Subject: Pull-along duck for our nursery shops

Hello,

We sell wooden toys to parents of one- and two-year-olds, and we have nothing for the child who has just learned to walk. We would like a pull-along duck on wheels, wearing a little hat. As it rolls, its chest should bob and its wings flap. It also stands on a nursery shelf, so we want natural wood, with no metal or fixings in sight.

We expect to sell 5,000 a year. The duck must go into the carton we already stock, 155 x 75 x 150 mm high inside, and weigh no more than 250 g. The movement has to be seen by a child looking back over a shoulder: at least 7 flaps per metre, wing tips sweeping at least 10 mm against the body, and the front of the chest rising and falling at least 5 mm. It will run on varnished floors and short rugs, so please keep 8 mm clear underneath.

It must meet EN 71-1 for children under 36 months. Anything a child can grip has to bear a 90 N pull in any direction and a 0.34 N m twist. There may be no sharp edges and no small part that comes off. The free cord should be 400 to 800 mm long, without a loop, and must not come out whether it is pulled or pushed. Children will also lean on the duck's back, with about 110 N. It will be chewed, and wiped with a damp cloth.

We can pay 13 euros each, ex works. A small wooden-toy works will make it. They can afford simple jigs but no moulds, and their assemblers should not have to measure or adjust anything.

Could you send us a design?

Kind regards,
Purchasing, nursery range

The designer's answer:

**What the brief asks of the sizes**

Seven flaps per metre, at one flap per wheel turn, allows a wheel of at most 1000 / (7π) = 45 mm. The hardest loads are 90 N pulls at the ends of long levers: sideways at the beak's tip and the hat's top, outward at a wing's tip and outward at a wheel's rim. The 0.34 N m twist is small beside them.

**Getting a bob and a flap from one rolling wheel**

1. *The front wheels are the cams.* Both are drilled 2 mm off centre, and each wing rests on the tread below it. The axle rises and falls 4 mm per turn, which bobs the chest, and the same tread lifts the wing.
   - A cranked axle with push rods also works, but it adds pieces and drives the wings both ways, so it can pinch a finger. A resting wing simply lifts off.
   - Separate 8 mm cam discs inside the wheels would widen the wheel set from 67 to 83 mm, too wide for the carton, and add the cost of two more turned pieces.

2. *Wheels of 40 mm.* One turn is 126 mm, or 8.0 flaps per metre. With a 30 mm wheel the axle would drop to 13 mm above the floor; less 2.75 mm of bore and 4 mm of wood, that leaves 6 mm under the belly.

3. *A throw of 2 mm.* The chest front is 98.5 mm ahead of the rear axle and the axles are 71.1 mm apart, so it moves 4 x 98.5 / 71.1 = 5.5 mm. A throw of 1.5 mm would give about 4.1 mm and miss the target.

4. *Each pair of wheels is fixed to a turning axle.* Wheels running loose on screws would show the screws, and the two front cams would drift out of step.

**Wings that fall back by themselves**

5. *Hinge position.* The tread touches the wing 11 to 17 mm behind the pin, so 4 mm of lift swings it about 16°. The tip is 41 mm from the pin and sweeps 11 mm.

6. *No wedging.* When the duck rolls forward, the tread rubs forward under the wing and pulls it down harder. The pin therefore sits 6.5 mm below the wing's centre line. At worst the wheel's push has a lever of 11.3 mm about the pin and its rub one of 8.7 mm, so it wedges only at a friction of about 11.3 / 8.7 = 1.3. A hollow in the inner face brings the wing down to about 8 g.

7. *One turning for each wing.* The teardrop is cut flat 4 mm behind its axis, which leaves 18.5 mm of thickness and room for an 11 mm deep pin hole. Sawing one turning into two wings would save wood, but after the saw cut that hole would break out through the curved side.

**A slab body between the wheels**

8. *Beech board, 22 mm thick.* A turned body only 45 mm across would put the wheel faces 90 mm apart, too wide for the carton. A 30 mm slab would leave no room to spare in the carton, and adds about 33 g with its longer rods, which breaks the mass limit. At 22 mm there are 4 mm of wood on each side of the neck socket.

9. *Bores.* They are 0.5 mm over the rods, so that damp wood does not grip them. About 4 mm of wood remains under the front bore. If the whole 110 N lean falls on one axle, the bore sees 110 / (22 x 5) = 1.0 MPa.
   - The rear axle lies 6 mm behind the tail's top. An axle 15 mm further forward would leave the tail 9 mm behind it, and a lean there would tip the duck back.
   - The rump is filled out behind the rear bore and keeps 5 mm of wood there. A long, slack curve up to the tail would keep under 1 mm.

**Rods that survive a pull at the rim**

10. *Steel C45, 5 mm for the axles and 6 mm for the wing pin.* A 90 N pull at a front wheel's rim, 22 mm from the axle, bends it to about 160 MPa. At a wing's tip the pin sees 90 x 41 / 21.2 = 174 MPa. C45 yields at about 340. Beech rods of these sizes would break at about 110 MPa. An 8 mm beech axle would hold, but leaves only 2.5 mm of wood under the front bore.

11. *Blind holes.* Wheels and wings stay closed outside, so no metal shows there. Each rod bottoms in both holes and so sets the side play, for an axle 59 - 34 - 22 - 2 = 1.0 mm with two 1 mm washers. Nobody has to measure.
   - The wheels' holes are 17 mm deep. A 90 N pull at the rim presses their wall with 6 x 1,980 / (5 x 17²) = 8.2 MPa across the grain, where beech dents at about 10. Holes of 10 mm would see 24 MPa.
   - A 20 mm hub on the outer face gives that depth and closes the hole with 4 mm of wood. It adds about 1 g to a wheel, and leaves the tread under the wing as it is.

**Head, hat and beak as handles**

12. *Neck.* A 90 N sideways pull at the beak's tip, 48 mm from the neck's axis, twists the neck with 4.3 N m. An 8 mm dowel would see 43 MPa in shear and fail. A 13.9 mm tenon turned in one piece with the head sees 8 MPa, against about 10 for beech. The same pull at the hat's top, 57 mm above the neck seat, bends the tenon to about 20 MPa, far below the 110 at which beech breaks.

13. *Hat and beak.* A bought 8 x 30 mm dowel is enough for the hat: 90 N sideways at its top bends the dowel's 7.2 mm core to 90 x 20.5 / 37 = 50 MPa. The hat's underside is glued to the head as well, against twisting. The beak has its own 10.9 mm tenon. As it is gripped and chewed, a 4 mm beech peg also locks it, down through head and tenon and hidden under the hat. If the tenon's glue failed, the peg would bear the 90 N pull at 90 / (2 x 12) = 3.8 MPa in shear. The tenon is 16 mm long, which leaves 3.5 mm of wood behind the peg; one of 12 mm would leave none.

**A cord that stays in both ways**

14. *A stepped hole through the body.* A knot on the outside could be picked at. Instead, a 3.5 mm hole from the chest widens to 8 mm towards the belly, and the knot bears on the step. A glued beech plug shuts it in from behind. The plug has about 236 mm² of glue face; at 3 MPa that bears about 700 N. Renewing the cord means drilling out the plug.

**Making 5,000 a year**

- Body: routed from planed board and rounded over on both faces, so the outline is arcs and lines and the edge has one radius. The neck socket and cord hole are drilled in a jig.
- Head, hat and beak: turned from rod. Each needs a tenon or straight crown to hold it by. The beak's underside is then milled flat.
- Wings: turned, milled to the flat, drilled right or left, and hollowed.
- Wheels: one turned profile, hub included, for all four. The front pair is drilled off centre and gets a shallow mark on its long side.
- Axles and wing pin: cold-formed from wire, with knurled and grooved ends, zinc plated.
- Cord plug and beak peg: turned and parted off, left bare for the glue.
- Bought: fluted dowel, nylon M5 and M6 washers, 2.5 mm braided cord.
- Outer wood: smoothed in a drum, then given a clear water-based toy varnish. Glue faces stay bare. The eyes are printed.

**Putting it together**

1. Thread the knotted cord from the belly, pull the knot onto its step and glue in the plug.
2. Press and glue the pin into the right wing, add a washer, pass it through the body, add the second washer and press on the left wing. Two shaped nests keep the wings in line.
3. Fit the rear axle and its wheels in the same way.
4. Lift the wings and fit the front set. Both treads lie in one vee cradle with their marks down, so the axle finds the second hole only when the throws agree.
5. Clamp the body in a gluing jig and glue in the head, then the beak, flat side down. The jig's slide holds the beak in a nest of its own shape, so that head and beak can only set straight. A bush in the jig then guides the drill down through head and tenon to a stop, and the peg is glued in.
6. Glue the dowel into the hat, and both onto the head.

**Check against the brief**

- Carton: met. About 140 mm long, 67 mm wide, and 132 mm high at the top of the nod.
- Mass: met only if the wood is light enough. 285 cm³ of beech at 0.7 g/cm³ is 200 g, and the steel is 28 g: about 228 g, plus a few grams of cord. The 250 g allow beech of up to about 0.76 g/cm³, and some is denser, so the wood must be bought to a density limit.
- Flaps: met, 8.0 per metre. Wing tips: met, 11 mm. Chest: met, 5.5 mm.
- Ground clearance: met, 10.8 mm with the chest at its lowest.
- Varnished floors: to be tested. I estimate that the front wheels need a floor friction of 0.20 to 0.23 to keep turning under the wings.
- 90 N and 0.34 N m: missed at the wings, otherwise to be tested. The weakest place is a wing's hole: an outward pull at the wing's upper edge, 21 mm above the pin, presses it across the grain with 6 x 1,890 / (6 x 11²) = 16 MPa, where beech dents at about 10. The wings must be thick enough for holes 15 mm deep, which gives 8.4 MPa, and be hollowed deeper to lie as lightly on the treads. If the flat were simply cut 4 mm further from the axis, the hollow would break out near the tip. So the hollow, the wings' weight and their stop at the head have to be worked out anew. Next come the wheels' holes (8.2 of about 10 MPa), the neck (8 of about 10 MPa in shear) and the two wing tips forced opposite ways (nearly 8 of about 10 MPa at the pin's knurl, before its holes are deepened).
- Small parts: to be tested. The beak, its peg, the cord plug, the dowel, the steel rods and the washers would be small parts if they came loose, and a loose wing misses the test cylinder by under 1 mm. Safety rests on the glue. It is polyurethane throughout, which is waterproof, and the beak is also locked by its peg.
- Sharp edges: to be tested. Body, wings and beak are rounded, but the edges of the neck seat, the head's flat, the wings' hollows and the wheels' outer faces are broken only by the drum.
- Natural wood: met. No metal in sight: open. Every rod ends in blind holes, but someone who looks closely into the 1.5 mm gaps beside the body can still find the washers and a sliver of steel rod beside them. We must ask the buyer whether that counts as in sight; if it does, the gaps have to be covered.
- Chewing and wiping: to be tested on the varnish.
- Cord: length met. Of 650 mm, about 580 mm is free, with no loop. Its hold against pulling and pushing is to be tested.
- Lean of 110 N: met for strength, with 1.0 of about 10 MPa in the bore and at most 55 x 18.5 / 12.3 = 83 of about 340 MPa in the axle. Met for balance: the tail's top lies 6 mm ahead of the rear axle, still 4.5 mm with the chest at its highest, and behind the axle the rump falls away at 38° or more.
- Price: not costed. The shared wheel profile, two equal axles, bought dowel and washers, and wings without a linkage all serve it, but the works must cost the duck against the 13 euros before release.
- Assembly without measuring or adjusting: met, by the bottoming rods, nests and cradle for wheels and wings, and by the gluing jig for head and beak. These are simple jigs, and no piece needs a mould.

The model below, like the sizes above, still shows the wings without their deeper holes. Carton and mass must be worked out again with the thicker wings, which hold up the duck's release. The gluing jig need only be ready for the first batch.

design.py (build123d, millimetres) builds the pieces and their assembly, and ends with product, the parts list, where each made piece names the folder of its shop programs. Its other words: bodies: what moves as one, the first standing still; joins: how the copies of a body hold; joints: a tree, each at 0 in the pose drawn; stops: copies that meet at the end of a range; followers: pushed along until they touch; rolls: how it runs on the floor; cables: drawn only; order: each copy with the way it comes from, and how far; show: about six seconds of the product at work; along: threaded on before the wire is fixed; wobbles: wheels off centre; carries: the load of its use; yearly: how many are made in a year; spec: the ratings, loads, sizes and flows of such a product.

FILE: design.py
"""Pull-along beech duck. Its off-centre front wheels bob the chest and flap the wings that lie on them."""
import math

from build123d import *


# Body: x forward from 29 behind the front wheels' centres, z up from the floor
BODY_T = 22
BODY_EDGE_R = 2
BELLY_Z, NECK_X, NECK_Z = 12, 27.5, 71.5
CHEST_X, CHEST_R = 21.5, 33  # chest and rump run into the belly at these x
RUMP_X, RUMP_R = -42, 18  # full enough to keep 5 of wood round the rear bore
TAIL_R, TAIL_TIP_R = 42, 4
BACK_X, BACK_Z, BACK_R = -11.5, 56.5, 36  # lowest point of the hollow back

# Fits
RUNNING_PLAY = 0.5  # of axles and wing pin in the body
END_PLAY = 0.5  # at each washer, when the rods are pressed to the bottom of their holes
GLUE_PLAY, LEAD_IN = 0.1, 0.5  # glued shanks are so much under their holes, and chamfered
GLUE_ROOM = 1  # beyond the ends of the neck tenon, the dowel and the beak's peg

# Rods: steel wire, the shanks of M5 and M6 washers. Their knurled ends are pressed in with polyurethane glue, which keys in two ring grooves
AXLE_D, PIN_D = 5, 6
PRESS = 0.1  # the holes in wheels and wings are so much under the wire
KNURL_RISE, KNURL_PITCH = 0.2, 0.8  # diamond knurl; its crests are so much over the wire, and pass washers and bores
GROOVE_W, GROOVE_DEPTH, GROOVES_AT = 1, 0.3, (2.5, 5)  # from each end

# Wheels and axles
FRONT_WHEEL_X, REAR_X = 29, -44  # the rear axle lies behind the tail's top, so that a lean there can't tip the duck
WHEEL_D, TREAD_R = 40, 12
HUB_D, HUB_T, HUB_EDGE_R = 20, 21, 3  # a hub on the outer face, so far from the inner one, closes the deep hole
WHEEL_T, CROWN_AT, WHEEL_EDGE_R = 16, 6, 2  # the tread is highest near the inner face, under the wing
THROW, THROW_ANGLE = 2, 20  # both front wheels are so far off their axle, and stand so much above straight ahead
AXLE_SEAT = 17  # depth of the wheels' holes, for a pull at the rim
MARK_AT, MARK_DEPTH = 14, 1  # a spot on each front wheel's inner face marks its long side for the press

# Wings: a turned teardrop, cut down to a flat behind its axis
WING_L, WING_R, WING_TIP_R, WING_SHOULDER_R, WING_EDGE_R = 50, 14.5, 8.5, 10, 1
WING_DROOP = 11.2  # as it lies on the tread
WING_FALL, WING_LIFT = 9.5, 32.7  # from there down to the tread's lowest, and up by hand to the head
WING_T, PIN_SEAT = 18.5, 11  # thickness, and depth of the hole
PIVOT_X, PIVOT_Z = 40, 49.5  # low, so that the tread can't drag the wing on like a brake shoe
PIVOT_INSET, PIVOT_DROP = 9.5, 6.5  # in from the blunt end, and under the centre line
HOLLOW_FROM, HOLLOW_R, HOLLOW_TO, HOLLOW_TIP_R = 25, 9.5, 41, 5  # in the inner face, so that the wing lies lightly on the tread

# Head, hat and beak
HEAD_D, HEAD_ABOVE = 46, 15  # the flat lies so far above the centre
NECK_D, NECK_SEAT = 14, 18  # tenon turned on the head
HAT_H, CROWN_D, CROWN_EDGE_R = 20.5, 32, 1.5
BRIM_D, BRIM_H, BRIM_RISE, BRIM_EDGE_R = 44.5, 7, 1.5, 1
HAT_BASE_D, BRIM_UNDER_R = 31, 7.5
BEAK_DIP, BEAK_ROOT_D = 8.5, 11
BEAK_FLARE_R, BEAK_FLARE, BEAK_NOSE_R = 44, 20, 7.5
BEAK_SLANT, BEAK_SLANT_AT, BEAK_EDGE_R = 23, 41, 1.5  # the underside crosses the axis so far from the tenon's end
BEAK_SEAT = 16
PEG_D, PEG_L, PEG_AT = 4, 26, 5.5  # locks the beak, so far from its tenon's end; drilled down through head and tenon together

# Bought: a fluted dowel 8 x 30, nylon washers M5 and M6, braided cord
DOWEL_D, DOWEL_L, DOWEL_FLUTES, DOWEL_FLUTE_R, DOWEL_CHAMFER = 8, 30, 16, 0.4, 1
HAT_SEAT = 14  # the hat's hole for the dowel
WASHER_M5, WASHER_M6, WASHER_T = (5.3, 10), (6.4, 12), 1  # bore and outside
CORD_D, CORD_RISE = 2.5, 30  # one straight hole from the belly to the chest, aimed at the child's hand
CORD_HOLE_D, CORD_HOLE_L, CORD_MOUTH_D, CORD_MOUTH_SUNK = 3.5, 40, 6, 2  # its narrow part and sunk mouth
KNOT_D, POCKET_D, DRILL_POINT = 6.5, 8, 118  # its wide part is drilled from below, and takes the knot
PLUG_L = 10  # a beech plug is glued in behind the knot, sunk in the belly where no finger can grip it
LIP_X, LIP_D, LIP_DEPTH = 5, 6, 3  # a hole in the belly takes off the thin lip that the wide part leaves
COIL_Y, COIL_R, COIL_TURNS = 50, 13, 6  # the cord lies coiled on the left

REAR_Z = WHEEL_D / 2
FRONT_X = FRONT_WHEEL_X - THROW * math.cos(math.radians(THROW_ANGLE))
FRONT_Z = WHEEL_D / 2 - THROW * math.sin(math.radians(THROW_ANGLE))
AXLES = [(REAR_X, REAR_Z), (FRONT_X, FRONT_Z)]
INNER_Y = BODY_T / 2 + WASHER_T + END_PLAY  # inner faces of wheels and wings
WASHER_Y = BODY_T / 2 + END_PLAY / 2
NECK_MOUTH_D = NECK_D + 2 * LEAD_IN
HEAD_BELOW = math.sqrt(HEAD_D**2 - NECK_MOUTH_D**2) / 2  # the ball sits on the rim of the socket
HEAD_SEAT = DOWEL_L + 2 * GLUE_ROOM - HAT_SEAT
HEAD_Z = NECK_Z + HEAD_BELOW
HAT_Z = HEAD_Z + HEAD_ABOVE
WING_FLAT = WING_R - WING_T  # from the teardrop's axis
CORD_WAY = Vector(1, 0, 0).rotate(Axis.Y, -CORD_RISE)
CHEST_FRONT = Vector(CHEST_X + CHEST_R, 0, BELLY_Z + CHEST_R)
CORD_MOUTH = CHEST_FRONT - CORD_WAY * CORD_MOUTH_SUNK
POCKET = CORD_MOUTH - CORD_WAY * CORD_HOLE_L  # the end of the wide part, where the knot bears
KNOT = POCKET - CORD_WAY * (math.sqrt(KNOT_D**2 - CORD_HOLE_D**2) - (POCKET_D - CORD_HOLE_D) / math.tan(math.radians(DRILL_POINT / 2))) / 2
PLUG = KNOT - CORD_WAY * KNOT_D / 2  # the plug's inner end, which holds the knot on its step
BEAK_WAY = Vector(1, 0, 0).rotate(Axis.Y, BEAK_DIP)
PEG_X = (BEAK_WAY * (HEAD_D / 2 - BEAK_SEAT + PEG_AT)).X  # from the head's axis
BEAK_UNDERSIDE = Plane((0, 0, BEAK_SLANT_AT), z_dir=Vector(1, 0, 0).rotate(Axis.Y, -BEAK_SLANT))


def body_outline(top=NECK_Z):
    with BuildSketch(Plane.XZ) as side:
        with BuildLine():
            belly = Line((CHEST_X, BELLY_Z), (RUMP_X, BELLY_Z))
            rump = JernArc(belly @ 1, belly % 1, RUMP_R, -90)
            tail = JernArc(rump @ 1, rump % 1, TAIL_R, -90)
            chest = JernArc(belly @ 0, (1, 0), CHEST_R, math.degrees(math.acos(1 - (top - BELLY_Z) / CHEST_R)))
            Polyline(tail @ 1, (BACK_X, top), chest @ 1)
        make_face()
        with Locations((BACK_X, BACK_Z + BACK_R)):
            Circle(BACK_R, mode=Mode.SUBTRACT)
        fillet(side.vertices().sort_by_distance(tail @ 1)[0], TAIL_TIP_R)
    return side.sketch


def make_body():
    """The rounding of the edges runs out at the neck's flat."""
    with BuildPart() as body:
        extrude(body_outline(NECK_Z + BODY_EDGE_R), BODY_T / 2, both=True)
        fillet(body.faces().filter_by(Plane.XZ).edges(), BODY_EDGE_R)
        split(bisect_by=Plane.XY.offset(NECK_Z), keep=Keep.BOTTOM)
        with Locations(*[Plane.XZ * Pos(x, z) for x, z in AXLES]):
            Hole((AXLE_D + RUNNING_PLAY) / 2)
        with Locations(Plane.XZ * Pos(PIVOT_X, PIVOT_Z)):
            Hole((PIN_D + RUNNING_PLAY) / 2)
        with Locations((NECK_X, 0, NECK_Z)):
            CounterSinkHole(NECK_D / 2, NECK_MOUTH_D / 2, NECK_SEAT + GLUE_ROOM, 90)
        with Locations(Plane(POCKET, z_dir=-CORD_WAY)):
            CounterSinkHole(CORD_HOLE_D / 2, POCKET_D / 2, CORD_HOLE_L, DRILL_POINT)
        with Locations(Plane(CORD_MOUTH, z_dir=CORD_WAY)):
            CounterSinkHole(CORD_HOLE_D / 2, CORD_MOUTH_D / 2, CORD_HOLE_L, DRILL_POINT)
        with Locations(Plane((LIP_X, 0, BELLY_Z), z_dir=DOWN)):
            Hole(LIP_D / 2, LIP_DEPTH)
    return body.part


def wheel_profile():
    inner, outer = [(WHEEL_D / 2 - TREAD_R + math.sqrt(TREAD_R**2 - (z - CROWN_AT) ** 2), z) for z in (0, WHEEL_T)]
    with BuildSketch(Plane.XZ) as profile:
        with BuildLine():
            Polyline(inner, (0, 0), (0, HUB_T), (HUB_D / 2, HUB_T), (HUB_D / 2, WHEEL_T), outer)
            RadiusArc(outer, inner, TREAD_R)
        make_face()
        fillet(profile.vertices().sort_by_distance(inner)[0], WHEEL_EDGE_R)
        fillet(profile.vertices().sort_by_distance((HUB_D / 2, HUB_T))[0], HUB_EDGE_R)
    return profile.sketch


def make_rear_wheel():
    with BuildPart() as wheel:
        revolve(wheel_profile())
        Hole((AXLE_D - PRESS) / 2, AXLE_SEAT)
    return wheel.part


def make_front_wheel():
    with BuildPart() as wheel:
        revolve(wheel_profile())
        for x, depth in ((-THROW, AXLE_SEAT), (MARK_AT, MARK_DEPTH)):
            with Locations((x, 0, 0)):
                Hole((AXLE_D - PRESS) / 2, depth)
    return wheel.part


def grooves(seat):
    return [side * (INNER_Y + seat - at) for side in SIDES for at in GROOVES_AT]


def make_rod(d, seat):
    """Smooth where it runs; the ends are knurled and grooved."""
    with BuildPart() as rod:
        Cylinder(d / 2, 2 * (INNER_Y + seat))  # the knurl is drawn plain
        chamfer(rod.edges().filter_by(GeomType.CIRCLE), LEAD_IN)
        with BuildSketch(*[Plane.XY.offset(z) for z in grooves(seat)]):
            Circle(d / 2)
            Circle(d / 2 - GROOVE_DEPTH, mode=Mode.SUBTRACT)
        extrude(amount=GROOVE_W / 2, both=True, mode=Mode.SUBTRACT)
    return rod.part


def make_axle():
    return make_rod(AXLE_D, AXLE_SEAT)


def make_wing_pin():
    return make_rod(PIN_D, PIN_SEAT)


def wing_profile():
    """Blunt end, shoulder, flank and tip, each tangent to the next."""
    run, fall = WING_L - WING_SHOULDER_R - WING_TIP_R, WING_R - WING_TIP_R
    flank_r, flank_angle = WING_TIP_R + (run**2 + fall**2) / (2 * fall), 2 * math.degrees(math.atan(fall / run))
    with BuildSketch(Plane.XZ) as profile:
        with BuildLine():
            end = Polyline((0, WING_L), (0, 0), (WING_R - WING_SHOULDER_R, 0))
            shoulder = JernArc(end @ 1, end % 1, WING_SHOULDER_R, 90)
            flank = JernArc(shoulder @ 1, shoulder % 1, flank_r, flank_angle)
            JernArc(flank @ 1, flank % 1, WING_TIP_R, 90 - flank_angle)
        make_face()
    return profile.sketch


def hollow_profile():
    """Half of the hollow's outline: two round ends and the tangent between them."""
    taper = math.degrees(math.asin((HOLLOW_R - HOLLOW_TIP_R) / (HOLLOW_TO - HOLLOW_FROM)))
    with BuildSketch(Plane.YZ) as profile:
        with BuildLine():
            front = CenterArc((0, HOLLOW_FROM), HOLLOW_R, -90, 90 + taper)
            tip = CenterArc((0, HOLLOW_TO), HOLLOW_TIP_R, taper, 90 - taper)
            Line(front @ 1, tip @ 0)
            Line(tip @ 1, front @ 0)
        make_face()
    return profile.sketch


def make_wing(side):
    with BuildPart() as wing:
        revolve(wing_profile().rotate(Axis.Z, 180))
        split(bisect_by=Plane.YZ.offset(WING_FLAT))
        fillet(wing.faces().filter_by(Plane.YZ).edges(), WING_EDGE_R)
        halves = [hollow_profile().face().rotate(Axis.Z, angle) for angle in (0, 180)]
        extrude(halves, WING_FLAT, (1, 0, 0), mode=Mode.SUBTRACT)
        revolve(halves[1], revolution_arc=180, mode=Mode.SUBTRACT)
        with Locations(Plane.YZ * Pos(side * PIVOT_DROP, PIVOT_INSET, WING_FLAT)):
            Hole((PIN_D - PRESS) / 2, PIN_SEAT)
    return wing.part


def make_right_wing():
    return make_wing(-1)


def make_left_wing():
    return make_wing(1)


def head_profile():
    r, end = (NECK_D - GLUE_PLAY) / 2, -HEAD_BELOW - NECK_SEAT
    low, high = (r, -math.sqrt(HEAD_D**2 / 4 - r**2)), (math.sqrt(HEAD_D**2 / 4 - HEAD_ABOVE**2), HEAD_ABOVE)
    with BuildSketch(Plane.XZ) as profile:
        with BuildLine():
            Polyline(low, (r, end + LEAD_IN), (r - LEAD_IN, end), (0, end), (0, HEAD_ABOVE), high)
            RadiusArc(high, low, HEAD_D / 2)
        make_face()
    return profile.sketch


def make_head():
    """A ball on its tenon, with sockets for dowel, beak and peg. The eyes are printed, and left off."""
    with BuildPart() as head:
        revolve(head_profile().rotate(Axis.Z, 180))
        with Locations((0, 0, HEAD_ABOVE)):
            Hole(DOWEL_D / 2, HEAD_SEAT)
        with Locations((PEG_X, 0, HEAD_ABOVE)):
            Hole(PEG_D / 2, PEG_L + 2 * GLUE_ROOM)
        with Locations(Plane(BEAK_WAY * HEAD_D / 2, z_dir=BEAK_WAY)):
            Hole(BEAK_ROOT_D / 2, BEAK_SEAT)
    return head.part


def hat_profile():
    base, brim, root, top = (HAT_BASE_D / 2, 0), (BRIM_D / 2, BRIM_H), (CROWN_D / 2, BRIM_H + BRIM_RISE), (CROWN_D / 2, HAT_H)
    with BuildSketch(Plane.XZ) as profile:
        with BuildLine():
            Polyline(brim, root, top, (0, HAT_H), (0, 0), base)
            RadiusArc(brim, base, BRIM_UNDER_R)
        make_face()
        for corner, radius in ((brim, BRIM_EDGE_R), (root, BRIM_EDGE_R), (top, CROWN_EDGE_R)):
            fillet(profile.vertices().sort_by_distance(corner)[0], radius)
    return profile.sketch


def make_hat():
    with BuildPart() as hat:
        revolve(hat_profile())
        Hole(DOWEL_D / 2, HAT_SEAT)
    return hat.part


def beak_profile():
    r = (BEAK_ROOT_D - GLUE_PLAY) / 2
    with BuildSketch(Plane.XZ) as profile:
        with BuildLine():
            tenon = Polyline((0, 0), (r - LEAD_IN, 0), (r, LEAD_IN), (r, BEAK_SEAT))
            flare = JernArc(tenon @ 1, tenon % 1, BEAK_FLARE_R, -BEAK_FLARE)
            nose = JernArc(flare @ 1, flare % 1, BEAK_NOSE_R, 90 + BEAK_FLARE)
            Polyline(nose @ 1, (0, (nose @ 1).Y), (0, 0))
        make_face()
    return profile.sketch


def make_beak():
    with BuildPart() as beak:
        revolve(beak_profile().rotate(Axis.Z, 180))
        split(bisect_by=BEAK_UNDERSIDE, keep=Keep.BOTTOM)
        fillet(beak.faces().filter_by(BEAK_UNDERSIDE).edges(), BEAK_EDGE_R)
        with Locations(Plane((0, 0, PEG_AT), z_dir=Vector(-1, 0, 0).rotate(Axis.Y, -BEAK_DIP))):  # upright in the head
            Hole(PEG_D / 2)
    return beak.part


def make_beak_peg():
    with BuildPart() as peg:
        Cylinder((PEG_D - GLUE_PLAY) / 2, PEG_L)
        chamfer(peg.edges().filter_by(GeomType.CIRCLE), LEAD_IN)
    return peg.part


def plug_profile():
    r = (POCKET_D - GLUE_PLAY) / 2
    with BuildSketch(Plane.XZ) as profile:
        Rectangle(r, PLUG_L, align=Align.MIN)
        chamfer(profile.vertices().sort_by_distance((r, 0))[0], LEAD_IN)
    return profile.sketch


def make_cord_plug():
    with BuildPart() as plug:
        revolve(plug_profile())
    return plug.part


def make_dowel():
    with BuildPart() as dowel:
        Cylinder(DOWEL_D / 2, DOWEL_L)
        chamfer(dowel.edges().filter_by(GeomType.CIRCLE), DOWEL_CHAMFER)
        with BuildSketch():
            with PolarLocations(DOWEL_D / 2, DOWEL_FLUTES, 180 / DOWEL_FLUTES):
                Circle(DOWEL_FLUTE_R)
        extrude(amount=DOWEL_L / 2, both=True, mode=Mode.SUBTRACT)
    return dowel.part


def make_washer(bore, outside):
    with BuildPart() as washer:
        with BuildSketch():
            Circle(outside / 2)
            Circle(bore / 2, mode=Mode.SUBTRACT)
        extrude(amount=WASHER_T)
    return washer.part


def make_knot():
    with BuildPart() as knot:
        Sphere(KNOT_D / 2)  # a stopper knot in the cord itself, drawn as a ball
    return knot.part


def beside(x, z, side, y=INNER_Y):
    """A place on the duck's right (-1) or left (1), with its z outward."""
    return Location((x, side * y, z), (-90 * side, 0, 0))


def pressed_pair(rod, right, left, washers):
    """Steps: a rod is pressed home in its right-hand piece and passed through the body, and the left-hand piece is pressed home on it."""
    first = [{"put": [right]}, {"put": [rod], "from": LEFT, "travel": 20}, {"put": washers[:1], "from": LEFT, "travel": 45}]
    return [{"group": rod + " set", "steps": first}, {"put": [f"@{rod} set"], "from": RIGHT, "travel": 45},
            {"put": washers[1:], "from": LEFT, "travel": 20}, {"put": [left], "from": LEFT, "travel": 20}]


SIDES, LEFT, RIGHT, UP, DOWN = (-1, 1), (0, 1, 0), (0, -1, 0), (0, 0, 1), (0, 0, -1)
WING_SET = ["Wing pin-1", "Right wing-1", "Left wing-1"]
REAR_SET, FRONT_SET = ["Axle-1", "Rear wheel-1", "Rear wheel-2"], ["Axle-2", "Front wheel-1", "Front wheel-2"]

if __name__ == "__main__":
    rear_wheel, front_wheel, axle = make_rear_wheel(), make_front_wheel(), make_axle()
    washer, wing_washer = make_washer(*WASHER_M5), make_washer(*WASHER_M6)
    head, thrown = Pos(NECK_X, 0, HEAD_Z), Pos(FRONT_X, 0, FRONT_Z) * Rot(0, -THROW_ANGLE, 0)
    hung = Pos(PIVOT_X, 0, PIVOT_Z) * Rot(0, -90 - WING_DROOP, 0)
    assembly = Compound(children=[
        Location() * make_body(),  # Body-1
        head * make_head(),  # Head-1
        head * Rot(0, 90 + BEAK_DIP, 0) * Pos(0, 0, HEAD_D / 2 - BEAK_SEAT) * make_beak(),  # Beak-1
        head * Pos(PEG_X, 0, HEAD_ABOVE - GLUE_ROOM - PEG_L / 2) * make_beak_peg(),  # Beak peg-1
        Pos(NECK_X, 0, HAT_Z) * make_hat(),  # Hat-1
        Pos(NECK_X, 0, HAT_Z + HAT_SEAT - GLUE_ROOM - DOWEL_L / 2) * make_dowel(),  # Dowel-1
        *[beside(x, z, 1, 0) * axle for x, z in AXLES],  # Axle
        *[beside(REAR_X, REAR_Z, s) * rear_wheel for s in SIDES],  # Rear wheel
        *[thrown * beside(THROW, 0, s) * front_wheel for s in SIDES],  # Front wheel
        beside(PIVOT_X, PIVOT_Z, 1, 0) * make_wing_pin(),  # Wing pin-1
        hung * Rot(0, 0, -90) * Pos(INNER_Y - WING_FLAT, PIVOT_DROP, -PIVOT_INSET) * make_right_wing(),  # Right wing-1
        hung * Rot(0, 0, 90) * Pos(INNER_Y - WING_FLAT, -PIVOT_DROP, -PIVOT_INSET) * make_left_wing(),  # Left wing-1
        *[beside(x, z, s, WASHER_Y) * washer for x, z in AXLES for s in SIDES],  # Washer
        *[beside(PIVOT_X, PIVOT_Z, s, WASHER_Y) * wing_washer for s in SIDES],  # Wing washer
        Pos(KNOT) * make_knot(),  # Cord knot-1
        Location(Plane(PLUG, z_dir=-CORD_WAY)) * make_cord_plug(),  # Cord plug-1
    ])

# The cord runs from its knot through the chest, and round the left wheel down to its coil
coil = Vector(FRONT_WHEEL_X, COIL_Y, CORD_D / 2)
spokes = [Vector(1, 0, 0).rotate(Axis.Z, 90 * k) for k in range(4 * COIL_TURNS + 1)]

cord = [(KNOT, CORD_WAY), (CORD_MOUTH, CORD_WAY), (CHEST_FRONT + (CORD_D / 2, CORD_MOUTH_D / 2, 0), LEFT),
        (CHEST_FRONT + (0, INNER_Y, -CORD_D), (-1, 1, -1)), ((coil.X + COIL_R, INNER_Y + WHEEL_T + CORD_D, WHEEL_D / 2), (0, 1, -3)),
        *[(coil + spoke * COIL_R + (0, 0, CORD_D * k / 4), spoke.rotate(Axis.Z, 90)) for k, spoke in enumerate(spokes)]]
wing_tip = Vector(PIVOT_X, WING_FLAT - INNER_Y, PIVOT_Z) + Vector(PIVOT_INSET - WING_L, 0, PIVOT_DROP).rotate(Axis.Y, -WING_DROOP)

product = {
    "name": "Pull-along beech duck",
    "yearly": 5000,
    "pieces": {
        **{name: {"folder": name.lower().replace(" ", "_"), "material": "beech", "finish": "beech"}
           for name in ("Body", "Head", "Hat", "Beak", "Beak peg", "Right wing", "Left wing", "Front wheel", "Rear wheel", "Cord plug")},
        "Axle": {"folder": "axle", "material": "steel C45", "finish": "zinc steel"},
        "Wing pin": {"folder": "wing_pin", "material": "steel C45", "finish": "zinc steel"},
        "Dowel": {"bought": "wood dowel 8 x 30, beech, fluted", "material": "beech", "finish": "beech"},
        "Washer": {"bought": "plastic washer M5, 5.3 x 10 x 1, nylon", "material": "pa66", "finish": "white nylon"},
        "Wing washer": {"bought": "plastic washer M6, 6.4 x 12 x 1, thin, nylon", "material": "pa66", "finish": "white nylon"},
        "Cord knot": {"bought": "braided nylon cord 2.5 x 650, stopper knot at its end", "material": "nylon cord", "finish": "#e8dfc8 fabric"},
    },
    "bodies": {
        "body": ["Body-1"],
        "rear wheels": REAR_SET,
        "front wheels": FRONT_SET,
        "wings": WING_SET,
    },
    "joins": [*[[a, b, "glue"] for a, b in (("Dowel-1", "Head-1"), ("Dowel-1", "Hat-1"), ("Head-1", "Body-1"), ("Head-1", "Beak-1"), ("Head-1", "Hat-1"),
                                               ("Beak peg-1", "Head-1"), ("Beak peg-1", "Beak-1"))],
              ["Cord plug-1", "Body-1", "glue"],
              *[[rod, end, how] for rod, *ends in (WING_SET, REAR_SET, FRONT_SET) for end in ends for how in ("press", "glue")]],
    "joints": [
        {"name": "rear axle", "type": "hinge", "on": "body", "moves": "rear wheels", "at": [REAR_X, 0, REAR_Z], "axis": LEFT},
        {"name": "front axle", "type": "hinge", "on": "body", "moves": "front wheels", "at": [FRONT_X, 0, FRONT_Z], "axis": LEFT},
        {"name": "flap", "type": "hinge", "on": "body", "moves": "wings", "at": [PIVOT_X, 0, PIVOT_Z], "axis": LEFT, "range": [-WING_FALL, WING_LIFT]},
    ],
    "followers": [{"joint": "flap", "between": ["Right wing-1", "Front wheel-1"], "toward": -1}],
    "stops": [{"joint": "flap", "at": WING_LIFT, "between": ["Right wing-1", "Head-1"]}],
    "rolls": {"along": [1, 0, 0], "wobbles": True,
              "wheels": [["rear axle", "Rear wheel-1", "Rear wheel-2"], ["front axle", "Front wheel-1", "Front wheel-2"]]},
    "cables": [{"d": CORD_D, "finish": "#e8dfc8 fabric", "through": [["body", list(at), list(way)] for at, way in cord]}],

    "order": [
        {"put": ["Body-1"]},
        {"put": ["Cord knot-1"], "from": list(-CORD_WAY), "travel": 40},  # the knotted cord is threaded from below
        {"put": ["Cord plug-1"], "from": list(-CORD_WAY), "travel": 40},
        # The wings lie in the press in two nests of their own shape, which hold them in line
        *pressed_pair(*WING_SET, ["Wing washer-1", "Wing washer-2"]),
        *pressed_pair(*REAR_SET, ["Washer-1", "Washer-2"]),
        # Both front treads lie in one vee cradle, marks down: the axle finds the second hole only with the throws in line
        *pressed_pair(*FRONT_SET, ["Washer-3", "Washer-4"]),
        {"put": ["Head-1"], "from": UP, "travel": 25},
        # A gluing jig slides the beak home in a nest of its own shape, which sets it and the head straight, and guides the peg's drill
        {"put": ["Beak-1"], "from": list(BEAK_WAY), "travel": 20},
        {"put": ["Beak peg-1"], "from": UP, "travel": 30},
        {"group": "Hat set", "steps": [{"put": ["Hat-1"]}, {"put": ["Dowel-1"], "from": DOWN, "travel": 20}]},
        {"put": ["@Hat set"], "from": UP, "travel": 20},
    ],
    "show": [{"move": {"roll": 3 * math.pi * WHEEL_D}, "seconds": 6, "steady": True}],
    "carries": [{"on": ["Body-1"], "newtons": 110}],  # a child leans on its back
    "spec": {"size": [140, None, 130], "grams": 228, "loads": [  # the hand's force that a toy's pieces must bear
        {"on": copy, "newtons": 90, "way": list(way)}
        for copy, way in (("Beak-1", BEAK_WAY), ("Beak-1", LEFT), ("Hat-1", UP), ("Hat-1", LEFT),
                          ("Right wing-1", RIGHT), ("Right wing-1", DOWN), ("Front wheel-1", RIGHT), ("Rear wheel-1", RIGHT), ("Cord plug-1", -CORD_WAY))]
        + [{"on": "Right wing-1", "newtons": 90, "way": RIGHT, "at": list(wing_tip)}]},
}
